Subject: Robotic pool cleaner for our dealer range

Hello,

We sell pool equipment through specialist dealers, who also do the repairs in their own workshops. We need a corded robotic pool cleaner, with its mains power box and a wheeled trolley that carries robot, box and cable. We expect to sell 20,000 sets a year.

It must clean the floor and walls of private pools up to 12 by 6 m and 3 m deep, on tile, concrete or liner, without scratching. It should travel at 8 m a minute or more and find its own way round. It must hold back fine sand down to 0.15 mm and take at least 3 litres of debris. Owners will forget to empty it, so running with a full filter, at up to 0.1 bar of suction, must break nothing.

One person lifts it out, so the drained robot may weigh 10 kg at most, and the set without its cable 15 kg. With any handle folded, the robot must fit within 460 by 460 by 320 mm. The loaded trolley may be 1 m high and must pass a 500 mm gap. Emptying must need no tools and no turning over.

The supply is 230 V. The power box stands at least 3.5 m from the water and must withstand water jets (IPX5). Nothing in the water may run above 30 V DC, and the robot may draw up to 150 W. A 12 mm test finger must not reach moving blades through the outlet. Everything lives in chlorinated water and sun.

Our dealers must be able to change the cable and the wearing parts with hand tools, without opening anything that keeps the electrics dry.

Kind regards,
Product manager, pool care

**Design reasoning**

**1. What the pool asks for**

- Depth: 3 m of water is 0.3 bar on every seal.
- Cable: from a box beside the middle of the long side, the far corner needs 3.5 + √(6² + 6²) + 3 = 15 m. I take 18 m. From a corner of the largest pool it would need about 20 m, so the box has to stand near the middle of the long side.
- Full filter: 0.1 bar on the basket's plan, less its central opening, is (248 × 224 − π × 54²) × 0.01 = 460 N downward.
- Wall: I estimate the robot's weight in water at 8 N. Something must press it on the wall.

**2. The jet presses, so the pump stands in the middle**

An axial impeller throws the filtered water straight up, and its reaction presses the robot on floor or wall. A pump with a side outlet would give no such force. The 63 mm impeller with its 14 mm hub sweeps 2,960 mm². At 2 to 3 m/s that gives 12 to 27 N, an estimate to be tested.

I could put the basket beside the pump. In a body about 312 mm long inside, that moves the jet some 100 mm off centre, and one axle takes 84% of the thrust. So the basket surrounds the pump tower.

Water enters a 220 by 28 mm slot, climbs a duct, passes a silicone flap and spills into the basket. It leaves through 100 micron mesh. The end panels are pleated 6.5 mm deep at 5.8 mm pitch, which gives 2.4 times their flat area.

**3. Tracks carry the drive forward**

The axles are 290 mm apart. With plain wheels, driving both axles through the 28- and 34-tooth gears used here would take four more gears a side between the cross shaft and the front axle. A toothed TPU track does it alone; its grip on wet tile has to be tested. Its soft tread and two PVA foam rollers are there to spare the liner. The foam is about 85 mm across against the 77 mm pitch diameter that sets the track's speed, so it runs a tenth faster than the ground and scrubs.

**4. One traction motor that also steers**

Two motors would steer both ways, but the second needs another shaft seal, and its 82 mm length takes the place of the circuit board in the dry block. I use one motor and a ratchet.

- Forward, pawls on the cross shaft drive the far track, and the robot runs straight.
- In reverse they slip, and pawls on the frame hold that track. The near track backs and the robot swings round until the gyroscope ends the turn.

The price is that it always turns the same way and can't back out straight. Without a swivel, twist builds up in the cable. In the end that shortens the cable and pulls the robot off its way, so a sealed three-pole swivel must go into it, at the cost of one more wearing part, which is changed with the cable.

**5. Drive figures**

| | Value |
|---|---|
| Motor | 0.9 N m at 200 rpm |
| Ratio after it | 28/12 × 34/14 × 28/34 = 4.67 |
| Rear axle | 43 rpm; 0.9 × 4.67 × 0.85 = 3.6 N m |
| Speed | 0.0385 m × 4.49 rad/s = 0.17 m/s |
| Pull at the track | 3.6 / 0.0385 = 93 N |

The tracks can't use more than friction allows: (27 + 8) N × 0.8 = 28 N. The motor has three times that. The pinion's tooth force is 0.9 / 0.012 = 75 N, so a 688 ball bearing beside the shaft seal takes it. A bridge holds the outer end of the compound gear's stub. Current is limited to 1.38 A to spare the gears.

**6. One dry block**

Both motors and the board share one housing. Separate cans would add joints and sealed leads between them. A 3 mm O-ring in a 2.3 mm groove is squeezed 23%. Outside pressure pushes the cover on with 76 × 263 × 0.03 = 600 N. The pump shaft has two lip seals, the traction shaft one. The cable ends in a sealed plug on the roof.

**7. Surviving a full filter**

Bars between the mesh windows have ribs on the side away from the mesh. After 0.5 mm of sag the basket's floor rests on ledges of the tower's feet. Each apron has an upstand behind the foot of the shell's end wall, and webs under the lid stand behind its top, so suction can't draw the seams open.

**8. Emptying from above**

A door underneath would mean turning 9 kg over. Here one press frees a sprung handle. Folded, its two dogs lock the canister; raised, it lifts lid and basket together. Two finger tabs release the basket.

**9. Sinking level**

The dry block and the hollow float handle carry air. A stainless bar of 20 × 280.6 × 25 mm, 1.1 kg, lies 52 mm ahead of the middle, against the gears behind. The roller cores flood.

**10. The trolley**

The robot lies at 30 degrees on a moulded base with 186 mm wheels. A 30 by 1.5 mm steel post carries the box and the cable hook. A snap button holds it, and a hand nut takes out its play.

**Making it at 20,000 a year**

- Injection moulding for nearly all shapes. Most walls are 2 to 3 mm, and most drafts 0.6 to 1 degree.
- PP-GF30 for chassis, side frames and dry block; ASA for sunlit skins; acetal for gears, track wheels and axles.
- Roller cores: sawn PP tube. Foam: cut from foamed tube. Flaps and the chimney's ring: die cut.
- Post: bent and powder coated. Cross shaft: 316 bar, turned, with milled flats.
- Bought: motors, seals, bearing, O-rings, mesh panels, 30 V 150 W supply, sealed connectors, stainless screws.

**Cables**

The 13 mm floating cable has two power cores and one for data. A saddle clamps it to the shell before it reaches the block. The two motors have different plugs, so they can't be swapped.

**Assembly**

1. Fit seals, bearing, socket, motors and board in the housing; close the cover; fit the impeller.
2. On the chassis, fit aprons, duct, block, trim weight and tower.
3. Clamp the cable in the shell, plug it in, lower the shell.
4. Fit side frames, cross shaft, gears, bridge, pawls and the tracks' upper idlers.
5. Hold the rollers in place; push wheels and axles in; stretch the tracks on.
6. Fit side covers, float handle and canister.
7. Build the box and trolley; hang the box on; lay the robot on.

**Service**

- Roller: prise out its two axles.
- Track: take off the float handle (one screw a side), then the side cover.
- Cable: the same on the far side, then lift out the canister, undo the clamp and unplug. The block stays shut.

**Check against the brief**

- Speed: met, 10.4 m a minute, or about 9.7 with the 2 V that the cable drops, against 8.
- Pool size: met with the box near the middle of the long side.
- Wall climbing: to be tested. At 12 N of thrust it needs friction of 0.67; with less grip, the impeller must push harder.
- Finding its way: missed, as twist in the cable in the end pulls the robot off it. How far from the robot the swivel must sit, and how easily it must turn to do so before the cable throws loops, has to be worked out and tried. The rest is to be tested.
- No scratching: to be tested.
- Sand: met at the mesh, 0.1 mm, and where the lid's funnel enters the basket's chimney. Even a bare slit of 0.45 mm there would let some grains past, so a soft TPE ring is welded to the chimney's rim and bridges the 1.6 mm between the two. Its bore of 74.8 mm grips the funnel's 75.6 mm; the basket pulls off a little harder for it. Suction can also draw the basket's rim slightly off the lid's skirt, so that seam has to be tested with sand. Not shown at the duct's ends: it stands bare on the chassis and against the basket, where a slit over 0.15 mm leads sand round the mesh. Both need gaskets, which aren't in the model yet.
- Debris: about 3.2 litres of room below the rim; to be tested in use, as above some 2.2 litres the debris begins to lie on the inlet flap. If that holds it shut, the inlet must sit higher.
- Full filter: to be tested. The duct's wide walls, 2 mm PP without ribs, carry the same suction; their bulge and creep must be worked out first, and ribs added if they need them.
- Robot mass: 9 kg dry. The two sleeves are 0.8 litres of foam that holds water; at about 90% pores that is up to 0.7 kg, or 9.7 kg in all. To be weighed drained, as only 0.3 kg is left. On 60 mm cores the sleeves would be 1.6 litres and hold up to 1.4 kg, which misses the limit at 10.4 kg, so the cores are 74 mm across and the foam is 5.5 mm thick. Whether that still spares the liner, lasts, and leaves the tracks enough load to steer, has to be tested. Set: 13.1 kg dry, or 13.8 kg with that water; to be weighed wet, with 1.2 kg left.
- Robot size: met, 414 wide, 411 long, 280 high.
- Trolley: met, about 900 high and 440 wide. The hook is drawn with 14 of the cable's 18 m; room for the rest has to be tried.
- Tool-free emptying: met.
- 30 V: not shown, as the supply's nominal output is already 30 V. It must be set lower, so that tolerance and ripple stay within the limit. 150 W: met in running, (3.7 + 1.0) × 30 = 141 W. With the tracks stalled the sum would be 5.1 A, or 152 W, so the board then throttles the pump to 3.5 A: (3.5 + 1.38) × 30 = 146 W.
- Box IPX5, block at 3 m: to be tested, the pump's lip seals above all.
- Test finger: met, the largest round opening is about 8.5 mm.
- Chlorine and sun: to be tested. The frame's pawls click some 630 times a minute when driving forward, so their fatigue life needs a long run.
- Dealer repairs: met for cable, tracks, rollers and gears, though the handle must come off first for all but the rollers. Missed for the shaft seals and the motors' brushes, which can't be changed without opening the dry block. Dealers get the whole block as a sealed exchange part; it costs more than a seal, and the robot has to be stripped to the chassis for it. Whether that will do is a question to you, and stays open until you answer.

The model that follows doesn't have the swivel and the duct's gaskets yet, and I won't release it without them.

design.py (build123d, millimetres) builds the pieces and their assembly, and ends with product, the parts list, where each made piece names the folder of its shop programs. Its other words: bodies: what moves as one, the first standing still; joins: how the copies of a body hold; joints: a tree, each at 0 in the pose drawn; after: joints that move first; holds_by: the pair that keeps a setting, or hand, or load; loose: taken away before the rest moves; stops: copies that meet at the end of a range; couples: gears, screws, belts and cables; followers: pushed along until they touch; springs: their two ends; cables: drawn only; order: each copy with the way it comes from, and how far; show: about six seconds of the product at work; comes_out: pulls right out; pushed: stays until it is moved on; limbs: a latch, tab or flap that bends as part of its piece; yearly: how many are made in a year; spec: the ratings, loads, sizes and flows of such a product; turn: leaves its place by turning; drives: what moves each axis; tools: tool points with their payload. Part 1 of 4:

FILE: design.py
"""Corded twin-track pool cleaner with foam rollers, lying on its caddy, with control box and floating cable."""
import math
from functools import cache

from build123d import *


# ---- All mouldings
WALL, DRAFT, LEAST_DRAFT = 2.5, 1, 0.6
BIG_SCREW, BIG_PILOT, BIG_CLEAR, BIG_BOSS = 3.9, 3.1, 4.3, 8.6  # thread-forming screws of the body
SMALL_SCREW, SMALL_PILOT, SMALL_CLEAR, SMALL_BOSS = 2.9, 2.3, 3.3, 6.8  # those of the boards and the motor block

# ---- Robot: x along the tracks, y across, z up; it drives forward toward -x
AXLE_X, AXLE_Z = 145, 40
ROLLER_D, ROLLER_HALF, FOAM_BORE, CORE_D, CORE_WALL = 83, 141, 72, 74, 3  # the sleeve's free sizes; it swells on its core, and leaves the tracks their load
BODY_HALF, FLOOR_Z, JOINT_Z, CHASSIS_END = 143, 12, 118, 124
SLOT_X, SLOT_LONG, SLOT_WIDE = -57, 28, 220
SHELL_WALL, END_BOW, LID_PROUD, LID_PLAY, LID_LIP = 3, 12, 1.5, 0.3, 3
FRAME_RIM, FRAME_R = 158, 32
TRACK_IN, TRACK_WIDE, WHEEL_R, BAND, TREAD, TREAD_FLANK = 159, 40, 37, 3, 2, 28
TRACK_TEETH, WHEEL_TEETH, TOOTH_HIGH, TOOTH_SPAN, TRACK_SHORT = 78, 22, 3, (173, 194), 1.3
PITCH_R, TRACK_R = WHEEL_R + BAND / 2, WHEEL_R + BAND + TREAD  # the band bends about its middle
TRACK_PITCH = 2 * math.pi * PITCH_R / WHEEL_TEETH
TRACK_SLANT = (TRACK_TEETH - WHEEL_TEETH) * TRACK_PITCH / 2 - AXLE_X
TRACK_ANGLE = math.degrees(math.acos(AXLE_X / TRACK_SLANT))
IDLER_Z = AXLE_Z + math.sqrt(TRACK_SLANT**2 - AXLE_X**2)
WHEEL_Y, HUB_Y = 160, 142.5  # the wheel's back, the roller hub's face
WHEEL_SEAT, SEAT_LONG, WHEEL_HEX, JOURNAL_D, ROLLER_HEX = 17.6, 22, 18.4, 16, 13
COVER_FACE, POD_FACE, COVER_END, ARCH_R = 204.5, 207, 147, WHEEL_R + 2.5
PIVOT_X, PIVOT_Z, HANDLE_REST, HANDLE_ROOT, HANDLE_IN, HANDLE_OUT = -14, 229, 2, 15, 144, 187
BARREL_END, SLEEVE_D, SLEEVE_FOOT, SLEEVE_LONG, PIVOT_CAP_D = 121.5, 8, 133.5, 40, 11
CABLE_D, CABLE_EXIT = 13, (62, 130)
CLAMP_Z, CLAMP_FOOT, CLAMP_BITE = 193, 120, 0.9
CLAMP_SCREWS = [(CABLE_EXIT[0] + s * 12.5, CLAMP_Z) for s in (1, -1)]

# Fixing points on each side, as (x, z)
CHASSIS_BOSSES = [(s * x, z) for s in (1, -1) for x, z in ((62, 25), (84, 98))]
SHELL_BOSSES = [(s * 84, 150) for s in (1, -1)]
COVER_PEGS = [((s * x, z), end) for s in (1, -1) for x, z, end in ((28, 24, 198), (60, 170, 192))]  # with the end of each post
BOSS_END, PEG_LONG, COVER_SCREW_Y, COVER_TOP, LUG_HALF = 155, 8, 149, 208, 18
SHELF_X, SHELF_Z, FENDER_SCREWS = 114, 115, [(118.5, y) for y in (-105, 0, 105)]
UPSTAND_X, UPSTAND_HALF, UPSTAND_HIGH, UPSTAND_ROOT = 156.9, 110, 4, 2  # on the apron's shelf, behind the foot of the shell's end wall
PROP_X, PROP_Y, PROP_LOW, PROP_THICK = 145.7, (-45, 0, 45), 196.5, 1.3  # under the lid, behind the top of that wall

# Gear train
MODULE, BACKLASH, GEAR_WIDE = 2, 0.3, 8
PINION_TEETH, BIG_TEETH, SMALL_TEETH, CROSS_TEETH, RING_TEETH = 12, 28, 14, 34, 28
PINION_SHIFT = 0.3  # the two pinions are shifted out and their wheels in
FIRST_STAGE_Y, LAST_STAGE_Y = 149, 162
SHAFT_D, SHAFT_FLAT = 8, 7
CROSS_D, CROSS_ACROSS, CROSS_HALF, CROSS_FLAT, CROSS_TAP, CROSS_DRILL, CROSS_CHAMFER = 10, 7, 175, 22, 10, 13, 0.5
MOTOR_AT, CROSS_RISE = (0, 60), 10
CROSS_AT = (AXLE_X - MODULE * (CROSS_TEETH + RING_TEETH) / 2 * math.cos(math.radians(CROSS_RISE)),
            AXLE_Z + MODULE * (CROSS_TEETH + RING_TEETH) / 2 * math.sin(math.radians(CROSS_RISE)))
STUB_D, IDLER_STUB_D, STUB_END, IDLER_END = 10, 10, 171, 186
PINION_LONG, PARALLEL, HUB_D, HUB_FOOT = 20, 15, 15, CROSS_HALF - CROSS_FLAT
BRIDGE_POSTS, BRIDGE_POST_D, BRIDGE_THICK = [(50, 103), (43, 31)], 8.4, 3

# Steering ratchet
RATCHET_TEETH, RATCHET_DEEP, DRUM_R, DRUM_FOOT, BACKSTOP_HEX = 18, 1.5, 26, 146, 16
PAWL_TIP, PAWL_ROOT, PAWL_HIGH, PAWL_REACH = (-13.5, 19.4), 5.5, 7, 19
DRIVE_ARM, BACKSTOP_ARM = 1.7, 1.4  # thickness of the pawls' arms; those of the drive carry the motor's stall


def apex(a, ra, b, rb):
    """The point above the line a to b that lies ra from a and rb from b."""
    span = math.dist(a, b)
    turn = math.atan2(b[1] - a[1], b[0] - a[0]) + math.acos((ra**2 + span**2 - rb**2) / (2 * ra * span))
    return a[0] + ra * math.cos(turn), a[1] + ra * math.sin(turn)


COMPOUND_AT = apex(MOTOR_AT, MODULE * (PINION_TEETH + BIG_TEETH) / 2, CROSS_AT, MODULE * (SMALL_TEETH + CROSS_TEETH) / 2)

# Motor block and water path
BLOCK_X, BLOCK_Y, BLOCK_FLOOR, SEAL_Z, BLOCK_ROOF, FLANGE = 37, 130.5, 20, 38, 84, 4
FLANGE_X, FLANGE_Y = 48.5, 138.5
CORD_D, GROOVE_DEEP, GROOVE_WIDE, CORD_OUT = 3, 2.3, 4, 1
BLOCK_SCREWS = [(s * 44.5, y) for s in (1, -1) for y in (-112, -56, 0, 56, 112)]
BLOCK_EARS = [(sx * 55, sy * 129) for sx in (1, -1) for sy in (1, -1)]
PUMP_D, PUMP_LONG, PUMP_FACE, PUMP_SHAFT, PUMP_HOLES = 60, 85, 127, 55, [(-13, -16), (13, 16)]
PUMP_POSTS, POST_TOP = [(-26, -32), (26, 32)], 68
TRACTION_D, TRACTION_LONG, TRACTION_FACE, TRACTION_SHAFT, TRACTION_PCD = 36, 82, 121, 48, 28
CARRIER_EARS, CARRIER_Z = [(s * 26, -110) for s in (1, -1)], 69
PILOT_D, SEAL_D, SEAL_WIDE, PUMP_SEAL_Z = 22, 22, 7, 132
BEARING_D, BEARING_WIDE, BEARING_PRESS, BEARING_Y, SADDLE_Y = 16, 5, 0.08, 129, -46  # the seat of a 688 ball bearing
TRACTION_SEAL_Y = BEARING_Y + BEARING_WIDE + 0.3
BOARD_SIZE, BOARD_Y, BOARD_Z, BOARD_THICK = (62, 60), 72, 71, 1.6
BOARD_HOLES = [(sx * 26, sy * 25) for sx in (1, -1) for sy in (1, -1)]
BOARD_PLUGS, HEADER_PITCH, HEADER_HIGH = {"cable": (0, -23), "pump": (11, 23)}, 3.96, 15  # JST VH
TRACTION_PLUG, SMALL_HEADER_PITCH, SMALL_HEADER_HIGH = (-11, 23), 2.5, 9.8  # JST XH, so that the two motors' plugs can't be swapped
BLOCK_PORT, PORT_D = (0, 116), 16.3
TOWER_FOOT, TOWER_TOP, TOWER_EARS, TOWER_WALL = 94, 222, [(sx * 26, sy * 47) for sx in (1, -1) for sy in (1, -1)], 2.2
TOWER_ROWS = [(48, TOWER_FOOT), (46, 134), (35.5, 168), (34, TOWER_TOP - GROOVE_WIDE)]
IMPELLER_D, IMPELLER_Z, BLADES, BLADE_ANGLE, BLADE_SPAN = 63, 170, 3, 20, 96
DUCT_ROWS = [(14, -73, -41, 112), (34, -82, -53, 112), (60, -92, -65, 108), (90, -104, -78, 100), (125, -112, -87, 92), (181, -114, -90, 88)]
DUCT_WALL, DUCT_EAR, DUCT_EAR_Z = 2, (-68, 121), 27
DUCT_PINS, DUCT_PIN_D, DUCT_LUG = [(-110, 96), (-117, 160)], 2.6, 3
BASKET_FLOOR, TRAY_Z, BASKET_TOP, BASKET_WALL, TRAY_X, TRAY_Y = 102, 180, 203, 2, 124, 112
PIT_X, PIT_Y, PIT_DRAFT = (-80, 116), 105, 3
BAR_WIDE, RIB_ROOT, RIB_HIGH, LOW_RIB, RIB_FLANK = 4, 3.4, 6, 3.8, 10.5  # the bars between the basket's windows and their ribs; the low ones pass under the pleats
SEAT_PLAY = 0.5  # of the basket's floor over the tower's ledges
INLET_X, INLET_HALF, FLAP_PEGS, FLAP_PEG_X = (-110, -93), 82, (-70, -24, 24, 70), -116
CATCH_HALF, CATCH_Z, CATCH_HIGH, TAB_HALF, TAB_LOW, SKIRT_LOW = 8, 184, 4.5, 15, 168, 193
FUNNEL_LOW, FUNNEL_THROAT, FUNNEL_R, GRILLE_NECK = 214, 215.5, 35, 32.45
WEIGHT_SIZE, WEIGHT_AT, WEIGHT_TAP, WEIGHT_DRILL, WEIGHT_HOLE = (20, 280.6, 25), (-52, 76), 13, 16, 4.5
DRAIN_PEGS, DRAIN_PEG_Z = (-50, 0, 50), 38
BAIL_X, BAIL_Z, BAIL_Y, BAIL_REST, PIN_D, PIN_HOLE = -45, 235, 106, 8, 3, 2.95
KEEPER_Y, KEEPER_REACH, KEEPER_Z, DOG_LONG = (120.5, 126.5), 4.5, 237.5, 7.3
BUTTON_X, BUTTON_Z, BUTTON_HALF, BUTTON_TURN, WELL_FLOOR, BUTTON_SPRING_X = -117, 212, 13, 16, 206, -98

# ---- Caddy: x from its wheels to its toe
TYRE_D, TYRE_WIDE, RIM_D, CADDY_WHEEL_Y, CADDY_AXLE_D, CLIP_Y = 186, 36, 139, 180, 16, 119
CADDY_AXLE_Z, TYRE_RIB, TYRE_BORE = TYRE_D / 2, 1.4, RIM_D - 3  # the tyre is stretched onto its rim
BASE_WALL, BASE_HALF, BASE_HEM, CHEEK_IN, DECK_Z, AXLE_RIB_Y = 3, 158, 13, 112, 106, 122
TILT, FRONT_ROLLER = 30, (78, 218)  # how the robot lies on it
POST_D, POST_WALL, POST_X, POST_FOOT, POST_KNEE, POST_LEAN, POST_BEND = 30, 1.5, 30, 66, 148, 15, 90
NUT_Z, NUT_HIGH, NUT_THREAD, COLLAR_TOP, SOCKET_TOP, RING_HIGH = 115, 26, 38, 108.5, 129, 8
THREAD_PITCH, THREAD_DEEP, THREAD_PLAY, THREAD_START = 4, 0.8, 0.15, 117.5
SNAP_D, SNAP_HOLE, SNAP_Z, SNAP_TURN = 8, 8.3, 78, 45
BOX_AT, BOX_TILT = (-25, 697), 45
POST_W, POST_TOP_U, POST_BOLTS, POST_HOLE = -71, 14, (-17, 4), 5.5  # in the control box's frame: u up its face, w out of it
POST_TIP, WEB_W, WEB_WALL = (POST_TOP_U, POST_W + POST_D / 2), -67.5, 3
HOOK_Z, HOOK_HALF, HOOK_WALL, HOOK_BOLTS = 697, 40, 3.2, [(42, -20), (42, 20)]
BOX_SCREWS = [(u, s * y) for u, y in ((20, 51), (-24, 46)) for s in (-1, 1)]
BOX_FACE, BOX_BACK, BAND_HALF = 44, -48, 6
BOX_POSTS = [(u, s * y) for s in (1, -1) for u, y in ((66, 76), (-52, 62))]
SUPPLY_SIZE, SUPPLY_U, SUPPLY_W = (76, 127, 34), 14, -38
SUPPLY_HOLES = [(SUPPLY_U + su * 32, sy * 58) for su in (1, -1) for sy in (1, -1)]
PANEL_SIZE, PANEL_U, PANEL_W = (92, 116), 2, 30
PANEL_HOLES = [(u, s * 53) for s in (1, -1) for u in (21, -16)]
PANEL_PLUGS = {"supply": (-32, 34), "cable": (-36, -18)}
KEYS = [(0, 0, 19), (-28, 0, 10), (-28, -39, 10)]
LAMPS = [(2, 47, 7), (-18, 35, 4), (36, 48, 7)]
BAR_U, BAR_HALF, OVERLAY_THICK, KEY_PLAY = 36, 39, 0.5, 0.6
MAT = [(15.5, 15.5, 13), (-38.5, 15.5, 9), (-38.5, -49.5, 9), (-17.5, -49.5, 9), (-14, -18, 6), (15.5, -15.5, 13)]
MAT_THICK, MAT_SQUEEZED, LENS_THICK = 1.2, 0.95, 2.5
SOCKET_AT, SOCKET_Y = (-34, -22), 90.5

ROBOT = Pos(FRONT_ROLLER[0], 0, FRONT_ROLLER[1]) * Rot(0, TILT, 0) * Pos(AXLE_X, 0, -AXLE_Z)
NEAR, FAR = ROBOT * Rot(90, 0, 0), ROBOT * Rot(0, 0, 180) * Rot(90, 0, 0)  # frames of side pieces: X along, Y up, Z outward
SIDES = (NEAR, FAR)
BOX = Pos(BOX_AT[0], 0, BOX_AT[1]) * Rot(0, -BOX_TILT, 0)
SIDE, END = Plane.XZ, Plane.YZ  # sketch planes: (x, z) drawn toward -y, and (y, z) drawn toward +x


# ---------------------------------------------------------------- Sketches and features
def outline(points, inset=0.0):
    """A closed sketch through corners (u, v) or (u, v, radius), moved inward by inset."""
    area = sum(a[0] * b[1] - b[0] * a[1] for a, b in zip(points, [*points[1:], points[0]]))
    points = list(points if area > 0 else points[::-1])
    spots, corners = [Vector(p[0], p[1]) for p in points], []
    for k, p in enumerate(points):
        come, go = (spots[k] - spots[k - 1]).normalized(), (spots[(k + 1) % len(spots)] - spots[k]).normalized()
        turn = math.atan2(come.cross(go).Z, come.dot(go))
        inward = Vector(-come.Y - go.Y, come.X + go.X).normalized()
        tip = spots[k] + inward * (inset / math.cos(turn / 2))
        if len(p) > 2 and p[2]:
            r = max(p[2] - math.copysign(1, turn) * inset, 0.3)
            leg = r * abs(math.tan(turn / 2))
            corners.append((tip - come * leg, tip + inward * math.copysign(r / math.cos(turn / 2) - r, turn), tip + go * leg))
        else:
            corners.append((tip,))
    edges = []
    for corner, following in zip(corners, [*corners[1:], corners[0]]):
        if len(corner) > 1:
            edges.append(Edge.make_three_point_arc(*corner))
        edges.append(Edge.make_line(corner[-1], following[0]))
    return Face(Wire(edges))


def rect(u0, u1, v0, v1, r=0):
    return [(u0, v0, r), (u1, v0, r), (u1, v1, r), (u0, v1, r)]


def both_u(half):
    """Corners on the +u side, with their mirror images."""
    return [*half, *[(-p[0], *p[1:]) for p in half[::-1] if p[0]]]


def both_v(half):
    return [*half, *[(p[0], -p[1], *p[2:]) for p in half[::-1] if p[1]]]


def polar(r, degrees, about=(0, 0)):
    return about[0] + r * math.cos(math.radians(degrees)), about[1] + r * math.sin(math.radians(degrees))


def hexagon(flats):
    return [polar(flats / math.sqrt(3), 60 * k) for k in range(6)]


def slope(degrees):
    return math.tan(math.radians(degrees))


def prism(points, start, end, draft=0.0, inset=0.0, on=Plane.XY):
    """The outline extruded from level start to level end of a plane; it narrows on the way by the draft."""
    first = on.offset(start) * outline(points, inset)
    if not draft:
        return Solid.extrude(first, on.z_dir * (end - start))
    last = on.offset(end) * outline(points, inset + abs(end - start) * slope(draft))
    return Solid.make_loft([first.outer_wire(), last.outer_wire()], ruled=True)


def block(x0, x1, y0, y1, z0, z1):
    return Solid.make_box(abs(x1 - x0), abs(y1 - y0), abs(z1 - z0), Plane((min(x0, x1), min(y0, y1), min(z0, z1))))


def peg(at, d, start, end, draft=0.0, on=Plane.XY):
    """A round boss or hole, d across at start; it narrows toward end by the draft."""
    foot = Plane(on.from_local_coords((at[0], at[1], start)), x_dir=on.x_dir, z_dir=on.z_dir * math.copysign(1, end - start))
    high = abs(end - start)
    return Solid.make_cone(d / 2, d / 2 - high * slope(draft), high, foot) if draft else Solid.make_cylinder(d / 2, high, foot)


def bore(at, d, mouth, end, lead=0.5, on=Plane.XY):
    """A cored hole, d across under the lead-in chamfer at its mouth; it narrows by the least draft."""
    way, r = math.copysign(1, end - mouth), d / 2
    return on * Pos(*at) * turned([(0, mouth), (r + lead, mouth), (r, mouth + way * lead), (r - abs(end - mouth) * slope(LEAST_DRAFT), end), (0, end)])


def waisted(d, start, end):
    """A hole that two core pins make; it is d across where they meet."""
    r, middle = d / 2, (start + end) / 2
    mouth = r + abs(end - middle) * slope(LEAST_DRAFT)
    return turned([(0, start), (mouth, start), (r, middle), (mouth, end), (0, end)])


def turned(profile, inset=0.0, angle=360):
    """A profile of (radius, height) corners, revolved about Z."""
    return Solid.revolve(Plane.XZ * outline(profile, inset), angle, Axis.Z)


def around(shape, count, first=0.0):
    return [shape.rotate(Axis.Z, first + 360 * k / count) for k in range(count)]


def spans(rows):
    """For each step between two rows, the four control rows of a smooth curve through them all that never overshoots."""
    runs = [max(abs(v - u) for u, v in zip(a, b)) for a, b in zip(rows, rows[1:])]
    rates = [[(v - u) / h for u, v in zip(a, b)] for a, b, h in zip(rows, rows[1:], runs)]
    slopes = [rates[0], *([2 * p * q / (p + q) if p * q > 0 else 0 for p, q in zip(a, b)] for a, b in zip(rates, rates[1:])), rates[-1]]
    return [[a, [v + h * m / 3 for v, m in zip(a, p)], [v - h * m / 3 for v, m in zip(b, q)], b] for a, b, p, q, h in zip(rows, rows[1:], slopes, slopes[1:], runs)]


def skinned(rows, section):
    """A loft through the sections of the rows. A section is a closed list of curves, each given by its control points."""
    nets = [[section(row) for row in span] for span in spans(rows)]
    faces = [Face.make_bezier_surface([list(curve) for curve in curves]) for net in nets for curves in zip(*net)]
    ends = [Face(Wire([Edge.make_bezier(*curve) for curve in curves])) for curves in (nets[0][0], nets[-1][-1])]
    return Solid(Shell(faces + ends)).fix()


def arch(a, b, high_a, high_b, r, draft, below=0.0):
    """A section that stands on the line a to b: drafted flanks, round shoulders and a straight top."""
    up, wide = Vector(0, 0, math.copysign(1, high_a)), math.hypot(b.X - a.X, b.Y - a.Y)
    across = (b - a) / wide
    flank_a, flank_b = up + across * slope(draft), up - across * slope(draft)
    top_a, top_b = a + flank_a * abs(high_a), b + flank_b * abs(high_b)
    share = min(r / (wide - slope(draft) * abs(high_a + high_b)), 0.46)
    spots = [a - flank_a * below, top_a - flank_a * min(r, 0.85 * abs(high_a)), top_a + (top_b - top_a) * share,
             top_b + (top_a - top_b) * share, top_b - flank_b * min(r, 0.85 * abs(high_b)), b - flank_b * below]

    def shoulder(p, corner, q):
        return [p, p + (corner - p) * 0.55, q + (corner - q) * 0.55, q]

    return [spots[:2], shoulder(spots[1], top_a, spots[2]), spots[2:4], shoulder(spots[3], top_b, spots[4]), spots[4:], [spots[5], spots[0]]]


def rail(rows, level, inset=0.0, draft=3, way=1):
    """A loft of arches, mirrored about v = 0. Rows: inner foot (u, v), outer foot (u, v), height over each, shoulder radius.
    level(u) is the height of the feet; with an inset it is the room inside, which runs on past them."""
    def section(row):
        au, av, bu, bv, high_a, high_b, r = row
        across, middle = Vector(bu - au, bv - av).normalized() * inset, (au + bu) / 2
        a, b = Vector(au, av) + across, Vector(bu, bv) - across
        sink = inset * 1.05 * math.hypot(level(middle + 4) - level(middle - 4), 8) / 8
        return arch(Vector(a.X, a.Y, level(a.X)), Vector(b.X, b.Y, level(b.X)), way * (high_a - sink), way * (high_b - sink), max(r - inset, 1), draft, 2 * inset)

    return skinned([*rows, *[(r[0], -r[1], r[2], -r[3], *r[4:]) for r in rows[-2::-1]]], section)


def gear(teeth, shift=0.0):
    """The sketch of an involute spur gear, 20 degrees, with a tooth on +X."""
    pitch, pressure = MODULE * teeth / 2, math.radians(20)
    base, tip, root = pitch * math.cos(pressure), pitch + MODULE * (1 + shift), pitch - MODULE * (1.25 - shift)
    half = (MODULE * (math.pi / 2 + 2 * shift * math.tan(pressure)) - BACKLASH / 2) / (2 * pitch) + math.tan(pressure) - pressure

    def flank(r, side, middle):
        roll = math.acos(min(base / r, 1))
        return Vector(polar(r, middle + side * math.degrees(half - math.tan(roll) + roll)))

    low, edges = max(base, root), []
    radii = [low + (tip - low) * f for f in (0, 0.15, 0.4, 0.7, 1)]
    for k in range(teeth):
        middle, following = 360 * k / teeth, 360 * (k + 1) / teeth
        edges += [Edge.make_spline([flank(r, -1, middle) for r in radii]), Edge.make_line(flank(tip, -1, middle), flank(tip, 1, middle)),
                  Edge.make_spline([flank(r, 1, middle) for r in radii[::-1]])]
        gap = [flank(r, side, at) for r, side, at in ((low, 1, middle), (root, 1, middle), (root, -1, following), (low, -1, following))]
        edges += [Edge.make_line(p, q) for p, q in zip(gap, gap[1:]) if (p - q).length > 1e-6]
    return Face(Wire(edges))


def flatted(d, flat, start, end, draft=0.0):
    """A round with one flat, toward +X: the hole for a shaft's end."""
    return peg((0, 0), d, start, end, draft) & prism(rect(-d, flat - d / 2, -d, d), start, end, draft)


def sided(shape):
    """The shape and its mirror image across y = 0."""
    return [shape, shape.mirror(Plane.XZ)]


def ended(shape):
    """The shape and its mirror image across x = 0."""
    return [shape, shape.mirror(Plane.YZ)]


# ---------------------------------------------------------------- Robot body
def chassis_profile(top):
    """Floor, and end walls that curve round the rollers."""
    return both_u([(91, FLOOR_Z, 6), (92.5, 50, 60), (107, 78, 30), (CHASSIS_END - 0.8, 87, 4), (CHASSIS_END + (top - JOINT_Z) * 0.026, top)])


def chassis_room(inset):
    room = prism(chassis_profile(JOINT_Z + 10), -BODY_HALF, BODY_HALF, inset=inset, on=SIDE)
    return room & prism(rect(-140, 140, -BODY_HALF, BODY_HALF), JOINT_Z + 10, 0, LEAST_DRAFT, 0.8 * inset)


def drain_plane():
    """The rear wall's outer face."""
    return Plane((91, 0, FLOOR_Z), x_dir=(0, 1, 0), z_dir=(38, 0, -1.5))


def shelf_room():
    """All that lies over the underside of the rear apron's shelf, which falls outward by its draft."""
    return prism([(SHELF_X - 0.1, SHELF_Z), (SHELF_X + 50, SHELF_Z - 50 * slope(LEAST_DRAFT)), (SHELF_X + 50, 130), (SHELF_X - 0.1, 130)], -150, 150, on=SIDE)


def make_chassis():
    slot = rect(SLOT_X - SLOT_LONG / 2, SLOT_X + SLOT_LONG / 2, -SLOT_WIDE / 2, SLOT_WIDE / 2, 5)
    inside = FLOOR_Z + WALL
    with BuildPart() as chassis:
        add(prism(chassis_profile(JOINT_Z), -BODY_HALF, BODY_HALF, on=SIDE))
        add(chassis_room(WALL), mode=Mode.SUBTRACT)
        # Underside: flared lip round the slot, round boss, skid ribs and two cross lines
        add(prism(slot, FLOOR_Z + 0.5, FLOOR_Z - 2, 20, -4.5))
        add(turned([(22, FLOOR_Z + 1), (27, FLOOR_Z + 1), (25.5, FLOOR_Z - 2.5, 1), (23.5, FLOOR_Z - 2.5, 1)]))
        skids = [rect(x0, x1, y - 1.8, y + 1.8, 1.7) for y in (-122, 122) for x0, x1 in ((-84, -36), (-22, 30), (42, 84))]
        skids += [rect(34, 84, -1.8, 1.8, 1.7), rect(-1.6, 1.6, 28, 60, 1.5), rect(-1.6, 1.6, -60, -28, 1.5)]
        add([prism(skid, FLOOR_Z + 0.5, FLOOR_Z - 1.5, 10) for skid in skids])
        # Nibs before the slot, and shallow flutes along the rear edge
        add([prism(rect(SLOT_X - SLOT_LONG / 2 - 7, SLOT_X - SLOT_LONG / 2 - 1.5, y - 1.4, y + 1.4, 1.2), FLOOR_Z + 0.5, FLOOR_Z - 2.6, 10) for y in (-75, -25, 25, 75)])
        add([peg((s * y, FLOOR_Z - 21.4), 44, 62, 92, on=END) for y in (15, 45, 75, 105) for s in (1, -1)], mode=Mode.SUBTRACT)
        add([block(x - 0.7, x + 0.7, -138, 138, FLOOR_Z - 0.1, FLOOR_Z + 0.6) for x in (-30, 32)], mode=Mode.SUBTRACT)
        add([prism(slot, FLOOR_Z - 2.1, FLOOR_Z + 0.2, 35, -1.6), prism(slot, FLOOR_Z, inside + 1), peg((0, 0), 10, FLOOR_Z - 1, inside + 1)], mode=Mode.SUBTRACT)
        # Bosses under the motor block and the duct, and ribs under the trim weight
        for spots, top in ((BLOCK_EARS, SEAL_Z), ([DUCT_EAR, (DUCT_EAR[0], -DUCT_EAR[1])], DUCT_EAR_Z)):
            add([peg(at, BIG_BOSS - 0.4, top, inside - 1, -LEAST_DRAFT) for at in spots])
            add([bore(at, BIG_PILOT, top, inside) for at in spots], mode=Mode.SUBTRACT)
        ledges = [rect(WEIGHT_AT[0] + x - 0.7, WEIGHT_AT[0] + x + 0.7, 137, 141) for x in (-8, 0)]
        add([half for ledge in ledges for half in sided(prism(ledge, WEIGHT_AT[1] - WEIGHT_SIZE[2] / 2, inside - 1, -LEAST_DRAFT))])
        # The ends are cut down for the aprons' shelves, which are screwed to bosses there
        add(ended(shelf_room()), mode=Mode.SUBTRACT)
        add([half for at in FENDER_SCREWS for half in ended(peg(at, BIG_BOSS - 0.8, SHELF_Z + 0.5, 80, -LEAST_DRAFT) & chassis_room(1) - shelf_room())])
        add([half for at in FENDER_SCREWS for half in ended(bore(at, BIG_PILOT, SHELF_Z + 0.1, 89))], mode=Mode.SUBTRACT)
        # Pilot bosses for the side frames, and ways for the shafts
        for way in (1, -1):
            add([peg(at, BIG_BOSS, way * (BODY_HALF - 0.5), way * BOSS_END, LEAST_DRAFT, SIDE) for at in CHASSIS_BOSSES])
            add([bore(at, BIG_PILOT, way * BOSS_END, way * (BODY_HALF - 0.5), on=SIDE) for at in CHASSIS_BOSSES], mode=Mode.SUBTRACT)
            add(peg(CROSS_AT, CROSS_D + 1.5, way * 138, way * 145, on=SIDE), mode=Mode.SUBTRACT)
            add(peg(WEIGHT_AT, WEIGHT_HOLE, way * 138, way * 145, on=SIDE), mode=Mode.SUBTRACT)
        add(prism(both_u([(11.6, MOTOR_AT[1] - 12, 10), (13, JOINT_Z + 1)]), 138, 145, on=SIDE), mode=Mode.SUBTRACT)
        # Drain windows behind the rear roller, with pegs for their flap
        add([prism(rect(y - 27, y + 27, 20, 31, 3), 86, 94, on=END) for y in (-31, 31)], mode=Mode.SUBTRACT)
        add([peg((y, DRAIN_PEG_Z), 4, 91, 96, on=END) for y in DRAIN_PEGS])
    return chassis.part


def end_bow(y):
    """How far the ends of the white body fall back from their middle."""
    return END_BOW * (y / BODY_HALF) ** 2


@cache
def hull(inset):
    """The white body's skin, crowned both ways; shell, lid and window are cut from it."""
    def section(y):
        back, drop = end_bow(y), 10 * (y / BODY_HALF) ** 2
        half = [(161 - back, JOINT_Z - 20), (159 - back, 152, 200), (147 - back, 215 - drop, 14), (0, 245 - drop, 420)]
        return (SIDE.offset(y) * outline(both_u(half), inset)).outer_wire()

    return Solid.make_loft([section(y) for y in (-150, -75, 0, 75, 150)])


def lid_zone(play=0.0, inset=0.0):
    """All that lies above the stepped seam between shell and lid. The lid sits on the steps, with play at its sides."""
    return prism(both_u([(54, 200, 8), (69, 190, 8), (103, 186, 8), (118 - play, 203, 8), (120 - play, 270)]), -200, 200, inset=inset + play / 10, on=END)


def shell_room(inset):
    return hull(inset) & prism(rect(-200, 200, -BODY_HALF, BODY_HALF), 260, JOINT_Z - 10, -LEAST_DRAFT, inset + 0.6)


BARREL = [(PIVOT_X - 16, 214, 6), (PIVOT_X + 16, 214, 6), (PIVOT_X + 16.4, PIVOT_Z - 2), (PIVOT_X + 15.5, PIVOT_Z + 15, 14), (PIVOT_X - 15.5, PIVOT_Z + 15, 14),
          (PIVOT_X - 16.4, PIVOT_Z - 2)]


def keeper_window(low):
    """The room under a keeper's nose, where a dog of the canister's handle lies."""
    return prism(rect(BAIL_X + KEEPER_REACH - 0.2, BAIL_X + DOG_LONG + 0.7, KEEPER_Y[0] - 0.2, KEEPER_Y[1] + 0.2), KEEPER_Z, low, -DRAFT)


def cable_slot(grown=0.0):
    """The cable is laid into its seat from the canister's opening, with both its plugs on."""
    x, y = CABLE_EXIT
    return prism(rect(x - CABLE_D / 2, x + CABLE_D / 2, 112, y), 213, 232, -LEAST_DRAFT, -grown)


def make_shell():
    scoop = both_u([(116, JOINT_Z - 6), (106, 144, 30), (96, 153, 14), (0, 159, 700)])
    with BuildPart() as shell:
        add(hull(0) & block(-200, 200, -BODY_HALF, BODY_HALF, JOINT_Z - 5, 260))
        fillet([e for e in shell.edges() if abs(abs(e.center().Y) - BODY_HALF) < 0.01 and e.center().Z > JOINT_Z - 4], 2.5)
        add([block(-200, 200, -150, 150, JOINT_Z - 10, JOINT_Z), shell_room(SHELL_WALL)], mode=Mode.SUBTRACT)
        add([lid_zone(inset=LID_LIP), lid_zone() - hull(LID_IN + 0.1)], mode=Mode.SUBTRACT)  # the lid lies in a rebate, which locates it and shuts the seam
        add(prism(scoop, -200, 200, on=END) - hull(1.3), mode=Mode.SUBTRACT)  # the sunk panel at each end
        # Barrel that carries the float handle, and the ledges that its arms rest on when it is folded back
        pivot = (PIVOT_X, PIVOT_Z)
        webs = [prism(rect(PIVOT_X - u, PIVOT_X + u, PIVOT_Z - v, PIVOT_Z + v), BODY_HALF - 0.5, BARREL_END + 2, -LEAST_DRAFT, on=SIDE) for u, v in ((0.7, 14), (15, 0.7))]
        knuckle = prism(BARREL, BARREL_END, BODY_HALF + 0.5, on=SIDE)
        knuckle -= prism(BARREL, BODY_HALF + 0.5, BARREL_END + 3, 1, 2.8, SIDE) - [peg(pivot, SLEEVE_D + 4, BODY_HALF + 1, BARREL_END + 2, -LEAST_DRAFT, SIDE), *webs]
        add(sided(prism(BARREL, BARREL_END + 1, BODY_HALF + 1, inset=1.4, on=SIDE)), mode=Mode.SUBTRACT)
        add(sided(knuckle - [peg(pivot, SLEEVE_D + 0.04, BODY_HALF + 1, SLEEVE_FOOT, on=SIDE), bore(pivot, 3.8, SLEEVE_FOOT, BARREL_END + 1.3, on=SIDE)]))
        rest = Pos(PIVOT_X, 0, PIVOT_Z) * Rot(0, -HANDLE_REST, 0)
        add(sided(rest * prism(rect(76, 106, -22.6, -18.9), BODY_HALF - 2, 160, LEAST_DRAFT, on=SIDE)))
        # Keepers for the dogs of the canister's handle
        add(sided(prism(rect(BAIL_X + KEEPER_REACH, BAIL_X + DOG_LONG + 4.5, *KEEPER_Y), KEEPER_Z + 3.5, 220, -LEAST_DRAFT) - hull(2)))
        add(sided(keeper_window(215)), mode=Mode.SUBTRACT)
        # Pilot bosses for the side frames
        for way in (1, -1):
            add([peg(at, BIG_BOSS, way * (BODY_HALF - 1), way * BOSS_END, LEAST_DRAFT, SIDE) for at in SHELL_BOSSES])
            add([bore(at, BIG_PILOT, way * BOSS_END, way * (BODY_HALF - 0.5), on=SIDE) for at in SHELL_BOSSES], mode=Mode.SUBTRACT)
        # Seat of the cable's strain relief, and under it two ribs that the clamp presses the cable on
        x, y = CABLE_EXIT
        add(turned([(0, 213), (9.4, 213), (9.6, 220), (9.4, 226), (0, 226)]).translate((x, y, 0)))
        add([prism(rect(x + s * 2.2, x + s * 3.8, y + 5.7, BODY_HALF - 2), CLAMP_Z - 9, 214, -LEAST_DRAFT) for s in (1, -1)])
        add([bore(CABLE_EXIT, 15, 226, 213), cable_slot(), *[bore(at, BIG_CLEAR, -BODY_HALF, -138, 0.3, SIDE) for at in CLAMP_SCREWS]], mode=Mode.SUBTRACT)
    return shell.part


def make_cable_clamp():
    """A saddle with two ribs that bite into the floating cable's jacket."""
    (x, y), foot, wall = CABLE_EXIT, -CLAMP_FOOT, SHELL_WALL - BODY_HALF + 0.02
    with BuildPart() as clamp:
        add(prism(rect(x - 18, x + 18, CLAMP_Z - 7, CLAMP_Z + 7, 3), foot, foot - 3, on=SIDE))
        add([prism(rect(x - 14, x + 14, CLAMP_Z + s * 3.4, CLAMP_Z + s * 6), foot - 2, 1 - y, DRAFT, on=SIDE) for s in (1, -1)])
        add(peg(CABLE_EXIT, CABLE_D - 2 * CLAMP_BITE, CLAMP_Z - 8, CLAMP_Z + 8), mode=Mode.SUBTRACT)
        add([peg(at, BIG_BOSS - 0.6, wall, foot - 2, -LEAST_DRAFT, SIDE) for at in CLAMP_SCREWS])
        add([bore(at, BIG_PILOT, wall, foot - 2, on=SIDE) for at in CLAMP_SCREWS], mode=Mode.SUBTRACT)
    return clamp.part


FENDER_LINE = [(158, JOINT_Z + 1), (158, 115.2), (148, 111), (143.5, 107), (150, 101), (150.5, 96), (144, 89.5), (143.3, 86)]


def fender_skin(back, front, line=FENDER_LINE, half=BODY_HALF + 1):
    """The apron's section, between two distances in front of its outer face, bowed like the shell."""
    def section(y):
        bow, rounded = end_bow(y), [(x, z, 1.5 * (89 < z < 112)) for x, z in line]
        return (SIDE.offset(y) * outline([*[(x - bow + front, *rest) for x, *rest in rounded], *[(x - bow + back, *rest) for x, *rest in rounded[::-1]]])).outer_wire()

    return Solid.make_loft([section(y * half) for y in (-1, -0.5, 0, 0.5, 1)])


def shelf_upstand():
    """The pump's suction presses the shell's end wall on it."""
    def section(y):
        x, foot, top = UPSTAND_X - end_bow(y), JOINT_Z - 1, JOINT_Z + UPSTAND_HIGH
        return (SIDE.offset(y) * outline([(x - UPSTAND_ROOT, foot), (x, foot), (x - 0.6, top), (x - UPSTAND_ROOT + 0.1, top)])).outer_wire()

    ends = prism(rect(SHELF_X, 160, -UPSTAND_HALF, UPSTAND_HALF), JOINT_Z - 2, 130, DRAFT)
    return Solid.make_loft([section(y * BODY_HALF) for y in (-1, -0.5, 0, 0.5, 1)]) & ends


def make_fender():
    """The white apron over each roller. Its shelf shuts the body between shell and chassis, so that the pump draws only through the slot."""
    behind = fender_skin(-60, -1.5)
    gusset = [(CHASSIS_END - 0.45, 98), (160, 97), (160, SHELF_Z + 1), (CHASSIS_END + 0.02, SHELF_Z + 1)]  # it stands against the chassis
    with BuildPart() as fender:
        add(fender_skin(-3.4, 0))
        add([block(SHELF_X, 160, -150, 150, SHELF_Z - 1, JOINT_Z + 0.5) & shelf_room() & behind,
             *[prism(gusset, y - 2, y + 2, on=SIDE) & prism(rect(-y - 0.7, -y + 0.7, 80, 130), 123, 160, -LEAST_DRAFT, on=END) & behind for y in (-120, -42, 42, 120)]])
        add(prism(rect(-BODY_HALF, BODY_HALF, 87.3, JOINT_Z), 158.2, 100, LEAST_DRAFT, on=END), mode=Mode.INTERSECT)
        add(shelf_upstand())
        for y in (-83, 0, 83):
            bow = end_bow(y)
            add(prism([(143.4 - bow, 90), (152.5 - bow, 92, 3), (153 - bow, 102, 3), (147.5 - bow, 101.5), (148.5 - bow, 96)], y - 2, y + 2, on=SIDE)
                & prism(rect(-y - 1.4, -y + 1.4, 80, 110), 136, 156, 1.5, on=END))
        add([peg(at, BIG_CLEAR, SHELF_Z - 1, JOINT_Z) for at in FENDER_SCREWS], mode=Mode.SUBTRACT)
    return fender.part


def frame_outline():
    toe = AXLE_X + FRAME_R / slope(TRACK_ANGLE / 2)
    return both_u([(toe, AXLE_Z - FRAME_R, FRAME_R), (98, AXLE_Z - FRAME_R + (toe - 98) * slope(TRACK_ANGLE), 6), (96, 184, 12)])


def cover_screw_hole(d, top, low):
    """Upright in the frame of the side pieces."""
    return peg((0, COVER_SCREW_Y), d, -top, -low, on=SIDE)


def make_side_frame():
    """Carries the wheels' bearings, the idler and the gears; it is the same on both sides."""
    web, lug = BODY_HALF + WALL, COVER_TOP - WALL + 0.2
    axles, shafts = [(s * AXLE_X, AXLE_Z) for s in (1, -1)], [(s * CROSS_AT[0], CROSS_AT[1]) for s in (1, -1)]
    with BuildPart() as frame:
        add(prism(frame_outline(), FRAME_RIM, BODY_HALF, LEAST_DRAFT))
        add([peg(at, 2 * (WHEEL_R + BAND), FRAME_RIM, FRAME_RIM - WALL, 10) for at in axles])  # flanges that keep the track from walking inward
        add(prism(frame_outline(), FRAME_RIM + 1, web, DRAFT, WALL - 0.2), mode=Mode.SUBTRACT)
        # Plain bearings and stub axles; the cross shaft's bearing is a hexagon, which holds the backstop
        add([peg(at, JOURNAL_D + 6.5, web - 1, WHEEL_Y - 0.3, DRAFT) for at in axles])
        add([Pos(*at) * prism(hexagon(BACKSTOP_HEX), web - 1, HUB_FOOT - 0.3, LEAST_DRAFT) for at in shafts])
        add([prism(rect(x - 1, x + 1, AXLE_Z + s * 9, AXLE_Z + s * 31), web - 1, FRAME_RIM - 2, LEAST_DRAFT) for x, _ in axles for s in (1, -1)])
        add([peg(COMPOUND_AT, STUB_D + 3, web - 1, FIRST_STAGE_Y - 0.3, DRAFT), peg(COMPOUND_AT, STUB_D, FIRST_STAGE_Y - 1, STUB_END + BRIDGE_THICK, LEAST_DRAFT)])
        add([peg((0, IDLER_Z), IDLER_STUB_D + 4, web - 1, LAST_STAGE_Y + 3.7, DRAFT), peg((0, IDLER_Z), IDLER_STUB_D, LAST_STAGE_Y + 3, IDLER_END, LEAST_DRAFT)])
        # Two posts for the gear bridge, with gussets along the teeth's force and across it
        add([peg(at, BRIDGE_POST_D, STUB_END, web - 1, -LEAST_DRAFT) for at in BRIDGE_POSTS])
        for at, turn, long in ((BRIDGE_POSTS[0], 90, 30), (BRIDGE_POSTS[0], 0, 24), (BRIDGE_POSTS[1], -90, 21.5)):
            blade = prism([(0, web - 1), (long, web - 1), (long, web + 3), (4, STUB_END - 4), (0, STUB_END - 4)], -2, 2, on=SIDE)
            add(Pos(*at) * Rot(0, 0, turn) * (blade & prism(rect(-1, long + 0.2, -1.2, 1.2), web - 1, STUB_END, LEAST_DRAFT)))
        # Cups over the bosses of chassis and shell; posts and a lug for the side cover
        cups = CHASSIS_BOSSES + SHELL_BOSSES
        add([peg(at, BIG_BOSS + 5, web - 1, BOSS_END + WALL, DRAFT) for at in cups])
        add([peg(at, 13, web - 1, end, DRAFT) for at, end in COVER_PEGS])
        add([prism(both_u([(LUG_HALF, 183), (6, lug, 2)]), BODY_HALF, web), prism(rect(-LUG_HALF, LUG_HALF, 182, 184.2), web - 1, FRAME_RIM, LEAST_DRAFT),
             prism([(-4.1, web - 1), (4.1, web - 1), (3.9, COVER_SCREW_Y + 4, 3.7), (-3.9, COVER_SCREW_Y + 4, 3.7)], -183, -lug, on=SIDE)])
        add([*[peg(at, BIG_BOSS + 0.25, BODY_HALF, BOSS_END, LEAST_DRAFT) for at in cups], *[peg(at, 8.6, BODY_HALF, end - PEG_LONG, DRAFT) for at, end in COVER_PEGS],
             peg((0, IDLER_Z), 9, BODY_HALF, LAST_STAGE_Y + 1, DRAFT)], mode=Mode.SUBTRACT)
        add([*[peg(at, BIG_CLEAR, BODY_HALF, BOSS_END + 3) for at in cups], *[bore(at, 6.05, end, end - PEG_LONG - 1) for at, end in COVER_PEGS],
             *[bore(at, JOURNAL_D + 0.55, WHEEL_Y - 0.3, BODY_HALF) for at in axles], *[bore(at, CROSS_D + 0.4, HUB_FOOT - 0.3, BODY_HALF) for at in shafts],
             bore(COMPOUND_AT, BIG_PILOT, STUB_END + BRIDGE_THICK, web), bore((0, IDLER_Z), BIG_PILOT, IDLER_END, LAST_STAGE_Y + 0.5),
             *[bore(at, BIG_PILOT, STUB_END, web) for at in BRIDGE_POSTS], bore((0, COVER_SCREW_Y), BIG_PILOT, -lug, -184, on=SIDE),
             *ended(peg(WEIGHT_AT, WEIGHT_HOLE, BODY_HALF, web + 1)), peg(MOTOR_AT, SHAFT_D + 2, BODY_HALF, web + 1)], mode=Mode.SUBTRACT)
    return frame.part


def pod_face(inset):
    """All that lies behind the pod's doubly curved face."""
    r, centre = 200 - inset, POD_FACE - 200
    spots = [Vector(0, 130 + r * math.sin(a), centre + r * math.cos(a)) for a in (-0.2, 0.15, 0.5)]
    back = [Vector(0, spots[2].Y, 100), Vector(0, spots[0].Y, 100)]
    section = Face(Wire([Edge.make_three_point_arc(*spots), *[Edge.make_line(p, q) for p, q in zip([spots[2], *back], [*back, spots[0]])]]))
    axis = Axis((0, 0, POD_FACE - 900), (0, 1, 0))
    return Solid.revolve(section.rotate(axis, -12), 24, axis)


@cache
def cover_body(inset):
    """The side cover as a solid: skirt over the track, and the pod above it."""
    start = BODY_HALF + 0.3 - inset
    skirt = both_u([(175, -10), (175, 69.5), (112, 127, 12)])
    pod = both_u([(126, 123, 8), (127.5, 160, 100), (118, 198, 14), (0, 214, 600)])
    with BuildPart() as body:
        add(prism(pod, start, POD_FACE + 2, 2, inset - inset * slope(2)) & pod_face(inset))
        fillet(body.faces().filter_by(GeomType.TORUS)[0].edges(), 3.6 - inset)
        panel = both_u([(113, 132, 5), (108, 186, 9), (0, 197, 700)])
        sunk = Solid.make_loft([(Plane.XY.offset(z) * outline(panel, step - inset)).outer_wire() for z, step in ((180, 4), (POD_FACE + 2, -1))], ruled=True)
        add(sunk - pod_face(inset + 2.2), mode=Mode.SUBTRACT)
        bevel = COVER_FACE - 4.6 - inset * 0.4
        steps = ((start, inset), (bevel, inset + 1.4), (COVER_FACE - inset, inset * 0.4 + 6))
        add(Solid.make_loft([(Plane.XY.offset(z) * outline(skirt, step)).outer_wire() for z, step in steps], ruled=True))
        add(prism(rect(-100, 100, 105, 131), start + 1, COVER_FACE - 2.1 - inset))  # floor of the groove under the pod
        add(prism(both_u([(108, -20), (67, 39, 5)]), COVER_FACE + 0.5 - inset, COVER_FACE - 1.6 - inset, 60, -inset * 0.3), mode=Mode.SUBTRACT)
        # A scoop runs out from each wheel's arch
        scoop = Pos(AXLE_X, AXLE_Z, COVER_FACE) * Rot(0, 0, 145) * Pos(77, 0, 0) * Rot(0, -9, 0) * peg((0, 70), 140 + 2 * inset, -110, 25, on=END)
        add(ended(scoop), mode=Mode.SUBTRACT)
    return body.part


def apron_notches():
    return ended(prism([(128, 140), (153, 140), (153, 163)], -80, -118, on=SIDE))


def make_side_cover():
    trim = [(COVER_END, 5.5), (COVER_END, 60), (151, 60), (151, 100), (200, 100), (200, -30), (0, -30), (0, 5.5)]
    with BuildPart() as cover:
        add(cover_body(0))
        add(cover_body(WALL), mode=Mode.SUBTRACT)
        add([*ended(prism(trim, 130, 210)), *ended(peg((AXLE_X, AXLE_Z), 2 * ARCH_R, 130, 210))], mode=Mode.SUBTRACT)
        add(apron_notches(), mode=Mode.SUBTRACT)
        # Four pegs into the frame, and the hole of the screw that lies under the float handle's root
        for at, end in COVER_PEGS:
            tip, face, taper = end - PEG_LONG + 1, cover_body(WALL / 2), (POD_FACE - end + PEG_LONG) * slope(LEAST_DRAFT)
            add(Pos(*at) * turned([(1.4, tip), (2.5, tip), (2.97, tip + 1), (2.95 + taper, POD_FACE), (1.4 - taper, POD_FACE)]) & face)
        add([cover_screw_hole(BIG_CLEAR, COVER_TOP + 2, COVER_TOP - 4), cover_screw_hole(8.4, COVER_TOP + 2, COVER_TOP)], mode=Mode.SUBTRACT)
    return cover.part


# ---------------------------------------------------------------- Float handle: X along the arms from the pivot
HANDLE_ROWS = [(-22, HANDLE_IN + 1, -22, 178, HANDLE_ROOT, HANDLE_ROOT, 11), (30, HANDLE_IN + 1, 30, 178, HANDLE_ROOT, HANDLE_ROOT, 11),
               (55, HANDLE_IN, 55, HANDLE_OUT, 17, 17, 8), (106, HANDLE_IN, 106, HANDLE_OUT, 19, 19, 7), (152, HANDLE_IN, 152, HANDLE_OUT, 39, 39, 7),
               (168, 143, 205, HANDLE_OUT, 42, 42, 7), (175, 140, 219, 180, 42, 42, 7), (179, 132, 225, 155, 42, 42, 8), (185, 98, 232, 98, 42, 42, 9),
               (203, 56, 234, 56, 15, 15, 12), (206, 0, 237, 0, 14, 14, 12)]
CAP = both_v([(142, 0, 2), (171, 29, 4), (207, 31, 3), (209, 0)])
HANDLE_RIBS = [rect(80, 81.2, 143, 151), rect(80, 81.2, HANDLE_OUT - 7, HANDLE_OUT + 1), rect(203, 213, 20, 21.2), rect(229, 240, 20, 21.2)]

HANDLE_LINE = both_v([(58, 179), (206, 179, 14), (220, 148, 60), (225, 98, 200), (227, 0, 900)])
CAP_SEAT, CAP_FACE, PIVOT_RIB = 0.2, HANDLE_OUT + 1.2, SLEEVE_FOOT + SLEEVE_LONG - 0.5


@cache
def handle_body(inset):
    nose = block(-40, 0, -200, 200, -20, 30) - peg((0, 0), 2 * (HANDLE_ROOT - 0.3 - inset), -200, 200, on=SIDE)
    return rail(HANDLE_ROWS, lambda u: 0, inset) - nose


def pivot_bores():
    """For the sleeve, and for the cap on the screw's head."""
    return [*sided(peg((0, 0), SLEEVE_D + 0.3, 140, PIVOT_RIB + 1, on=SIDE)), *sided(peg((0, 0), PIVOT_CAP_D + 0.6, PIVOT_RIB + 1, 185, on=SIDE))]


def make_handle_half():
    """Top and bottom are the same moulding, welded into a hollow float."""
    with BuildPart() as half:
        add(handle_body(0))
        add(handle_body(2.2), mode=Mode.SUBTRACT)
        add(sided(prism(rect(19, 21, 140, 182), 0, 20, -LEAST_DRAFT, 0.2) & handle_body(1.1)))  # bulkhead behind the pivot
        add(sided(prism(rect(-16, 20, PIVOT_RIB - 2, PIVOT_RIB), 0, 20, -LEAST_DRAFT) & handle_body(1.1)))  # the pivot's outer bearing
        # Ribs on one side reach into the other half and locate it for welding
        reach = (handle_body(1.1) & block(0, 250, 0, 200, 0, 50)) + (handle_body(2.35) & block(0, 250, 0, 200, 0, 2.5)).mirror(Plane.XY)
        add([prism(rib, -2.5, 30, -LEAST_DRAFT) & reach for rib in HANDLE_RIBS])
        add(pivot_bores(), mode=Mode.SUBTRACT)
        # The caps lie in shallow seats on the closed wall; a fine groove runs round the face
        add(sided(prism(CAP, HANDLE_OUT - 6, HANDLE_OUT + 5, on=SIDE) - handle_body(CAP_SEAT)), mode=Mode.SUBTRACT)
        line = (prism(HANDLE_LINE, 5, 50) - prism(HANDLE_LINE, 5, 50, inset=1.2)) & block(62, 250, -200, 200, 5, 50)
        add(line - handle_body(0.5), mode=Mode.SUBTRACT)
    return half.part


def make_handle_cap():
    """A trim plate, whose back follows the two halves."""
    seat = Rot(-90, 0, 0) * handle_body(CAP_SEAT)
    with BuildPart() as cap:
        add(prism(CAP, HANDLE_OUT - 5, CAP_FACE, inset=0.08))
        fillet(cap.faces().sort_by(Axis.Z)[-1].edges(), 0.8)
        for half in sided(seat):
            add(half, mode=Mode.SUBTRACT)
    return cap.part


# ---------------------------------------------------------------- Tracks, wheels and rollers
# The loop as moulded, 0.7% short: it reaches into each of its wheels, and is stretched on with about 20 N.
LOOP_X, LOOP_RISE = AXLE_X - TRACK_SHORT, IDLER_Z - TRACK_SHORT - AXLE_Z
LOOP_SLANT, LOOP_ANGLE = math.hypot(LOOP_X, LOOP_RISE), math.degrees(math.atan2(LOOP_RISE, LOOP_X))
LOOP_PITCH = 2 * (LOOP_X + LOOP_SLANT + math.pi * PITCH_R) / TRACK_TEETH


def on_track(run):
    """The frame at that distance along the middle of the band, from the middle of its lower run: X along it, Y inward."""
    x, z, heading = 0.0, AXLE_Z - PITCH_R, 0.0
    legs = [(LOOP_X, 180 - LOOP_ANGLE), (LOOP_SLANT, 2 * LOOP_ANGLE), (LOOP_SLANT, 180 - LOOP_ANGLE), (LOOP_X + 1, 0)]
    for straight, bend in legs:
        x, z = polar(min(run, straight), heading, (x, z))
        turn = max(min(math.degrees((run - straight) / PITCH_R), bend), 0)
        x, z = polar(PITCH_R, heading + turn - 90, polar(PITCH_R, heading + 90, (x, z)))
        heading, run = heading + turn, run - straight - math.radians(bend) * PITCH_R
        if run <= 0:
            return Pos(x, z) * Rot(0, 0, heading)


def track_outline(r):
    toe = LOOP_X + r / slope(LOOP_ANGLE / 2)
    return both_u([(toe, AXLE_Z - r, r), (0, AXLE_Z - r + toe * slope(LOOP_ANGLE), r)])


def make_track():
    """An endless loop with a toothed inside."""
    out = TRACK_IN + TRACK_WIDE
    flame = [(-7.7, 0), (-1.4, 33, 1.2), (1.4, 33, 1.2), (7.7, 0), (4.3, 0), (2.7, 18, 2.5), (-2.7, 18, 2.5), (-4.3, 0)]
    oval = [(-2, 0), (-1.3, 14, 1.2), (1.3, 14, 1.2), (2, 0)]
    lugs = [[prism([(u, edge + way * v, *r) for u, v, *r in shape], 0.4, BAND / 2 + TREAD + 0.1, TREAD_FLANK, -0.9, SIDE) for shape in (flame, oval)]
            for edge, way in ((TRACK_IN + 1, 1), (out - 1, -1))]
    tooth = prism(both_u([(2.6, BAND / 2 - 0.6), (1.5, BAND / 2 + TOOTH_HIGH)]), *TOOTH_SPAN)
    with BuildPart() as track:
        add(prism(track_outline(WHEEL_R + BAND), TRACK_IN, out))
        add([on_track(k * LOOP_PITCH) * lug for k in range(TRACK_TEETH) for lug in lugs[k % 2]])  # flames with an oval in each, from each edge in turn
        add(prism(track_outline(TRACK_R), TRACK_IN, out), mode=Mode.INTERSECT)
        add(prism(track_outline(WHEEL_R), TRACK_IN, out), mode=Mode.SUBTRACT)
        add([on_track(k * LOOP_PITCH) * tooth for k in range(TRACK_TEETH)])
    return track.part


def make_track_wheel():
    """Z outward from its back. Outside: grooves for the track's teeth, and a ring of gear teeth that the rear wheels are driven by."""
    face, web, teeth = TRACK_IN + TRACK_WIDE - WHEEL_Y, LAST_STAGE_Y + GEAR_WIDE - WHEEL_Y + 0.8, LAST_STAGE_Y - WHEEL_Y + 0.8
    groove = [(WHEEL_R + 1, -3.3), (WHEEL_R + 1, 3.3), (WHEEL_R - TOOTH_HIGH - 0.3, 1.8), (WHEEL_R - TOOTH_HIGH - 0.3, -1.8)]
    with BuildPart() as wheel:
        add(turned([(WHEEL_R - 5.2, web + 2.2), (WHEEL_R - 4.8, face), (WHEEL_R, face, 1), (WHEEL_R - 0.3, web), (0, web), (0, web + 2.2)]))
        add(around(prism(groove, web - 1, TOOTH_SPAN[1] + 0.6 - WHEEL_Y, LEAST_DRAFT, -0.2), WHEEL_TEETH), mode=Mode.SUBTRACT)
        add(Solid.extrude(Plane.XY.offset(teeth) * gear(RING_TEETH, PINION_SHIFT), (0, 0, GEAR_WIDE)) - peg((0, 0), 47.4, teeth, web, DRAFT))
        add([peg((0, 0), 25, web + 1, face - 5, LEAST_DRAFT), peg((0, 0), 25, web + 1, 0, LEAST_DRAFT)])
        # Three bowed ribs make the spokes; the web is open between them
        bow = peg((37, 0), 50, web + 1, face - 1.5, LEAST_DRAFT) - peg((37, 0), 45, web + 1, face, -LEAST_DRAFT)
        add(around(bow & peg((0, 0), 2 * WHEEL_R - 8, 0, face), 3))
        add(around(prism(rect(4 - WHEEL_R, -11.5, -1, 1), web + 1, face - 7, LEAST_DRAFT), 3))
        add(around(peg((37, 0), 43, web - 1, web + 3) & peg((0, 0), 45, web - 1, web + 3), 3), mode=Mode.SUBTRACT)
        add([peg((0, 0), WHEEL_SEAT + 0.25, 0, face, -LEAST_DRAFT), prism(hexagon(WHEEL_HEX + 0.1), SEAT_LONG, face, -LEAST_DRAFT)], mode=Mode.SUBTRACT)
    return wheel.part


HUB_LONG = 16
AXLE_HEAD = TRACK_IN + TRACK_WIDE - 5 - WHEEL_Y
AXLE_CATCH = HUB_Y - HUB_LONG - 0.15 - WHEEL_Y


def axle_bore():
    return [peg((0, 0), 12.6, AXLE_HEAD + 3, -1, LEAST_DRAFT), peg((0, 0), 9, 0, AXLE_CATCH - 6, LEAST_DRAFT)]


def push_in_axle(keyed):
    """Pushed through wheel and bearing into the roller's hub, where a hexagon keys it and its two legs snap."""
    journal, catch = HUB_Y + 0.2 - WHEEL_Y, AXLE_CATCH
    barb = [(ROLLER_HEX / 2 + out, catch - down) for out, down in ((-1, 0), (0.45, 0), (0.7, 0.3), (0.7, 1.2), (-1, 5))]  # it lets go when the head is prised out
    with BuildPart() as axle:
        add(turned([(0, AXLE_HEAD), (11.5, AXLE_HEAD), (11.5, AXLE_HEAD + 3, 1.5), (0, AXLE_HEAD + 3)]))
        add([peg((0, 0), WHEEL_SEAT, 0, AXLE_HEAD, -LEAST_DRAFT), peg((0, 0), JOURNAL_D, journal, 0), prism(hexagon(ROLLER_HEX), catch - 1, journal),
             prism(hexagon(ROLLER_HEX), catch - 1, catch - 5, 20)])
        if keyed:
            add(prism(hexagon(WHEEL_HEX), SEAT_LONG + 0.3, AXLE_HEAD))
        add(sided(prism(barb, -2.5, 2.5, on=END)))
        add([*axle_bore(), prism(rect(-1.5, 1.5, catch - 8, journal + 5, 1.4), -10, 10, on=END)], mode=Mode.SUBTRACT)
    return axle.part


def make_wheel_axle():
    """A second hexagon keys the wheel to the roller: the rear roller to the near wheel, the front roller to the far one."""
    return push_in_axle(True)


def make_free_axle():
    """At each roller's other end the wheel turns freely on a round seat, so that the far track and the front roller can stand while the robot turns."""
    return push_in_axle(False)


def make_roller_hub():
    """Ends the roller's core, and lets its air out and the water in."""
    seat = CORE_D / 2 - CORE_WALL
    with BuildPart() as hub:
        add(turned([(0, 0), (CORE_D / 2, 0), (CORE_D / 2, -WALL), (seat, -WALL), (seat - 0.15, -13), (seat - 0.8, -14), (seat - 2.1, -14), (seat - 2.3, -WALL), (0, -WALL)]))
        add(peg((0, 0), 20, -1, -HUB_LONG, DRAFT))
        add(around(prism(rect(9, seat - 1, -0.9, 0.9), -1, -12, LEAST_DRAFT), 6))
        add([prism(hexagon(ROLLER_HEX + 0.1), -HUB_LONG, 0, -LEAST_DRAFT), *around(peg((seat - 7.2, 0), 9, 0, -WALL), 6, 30)], mode=Mode.SUBTRACT)
    return hub.part
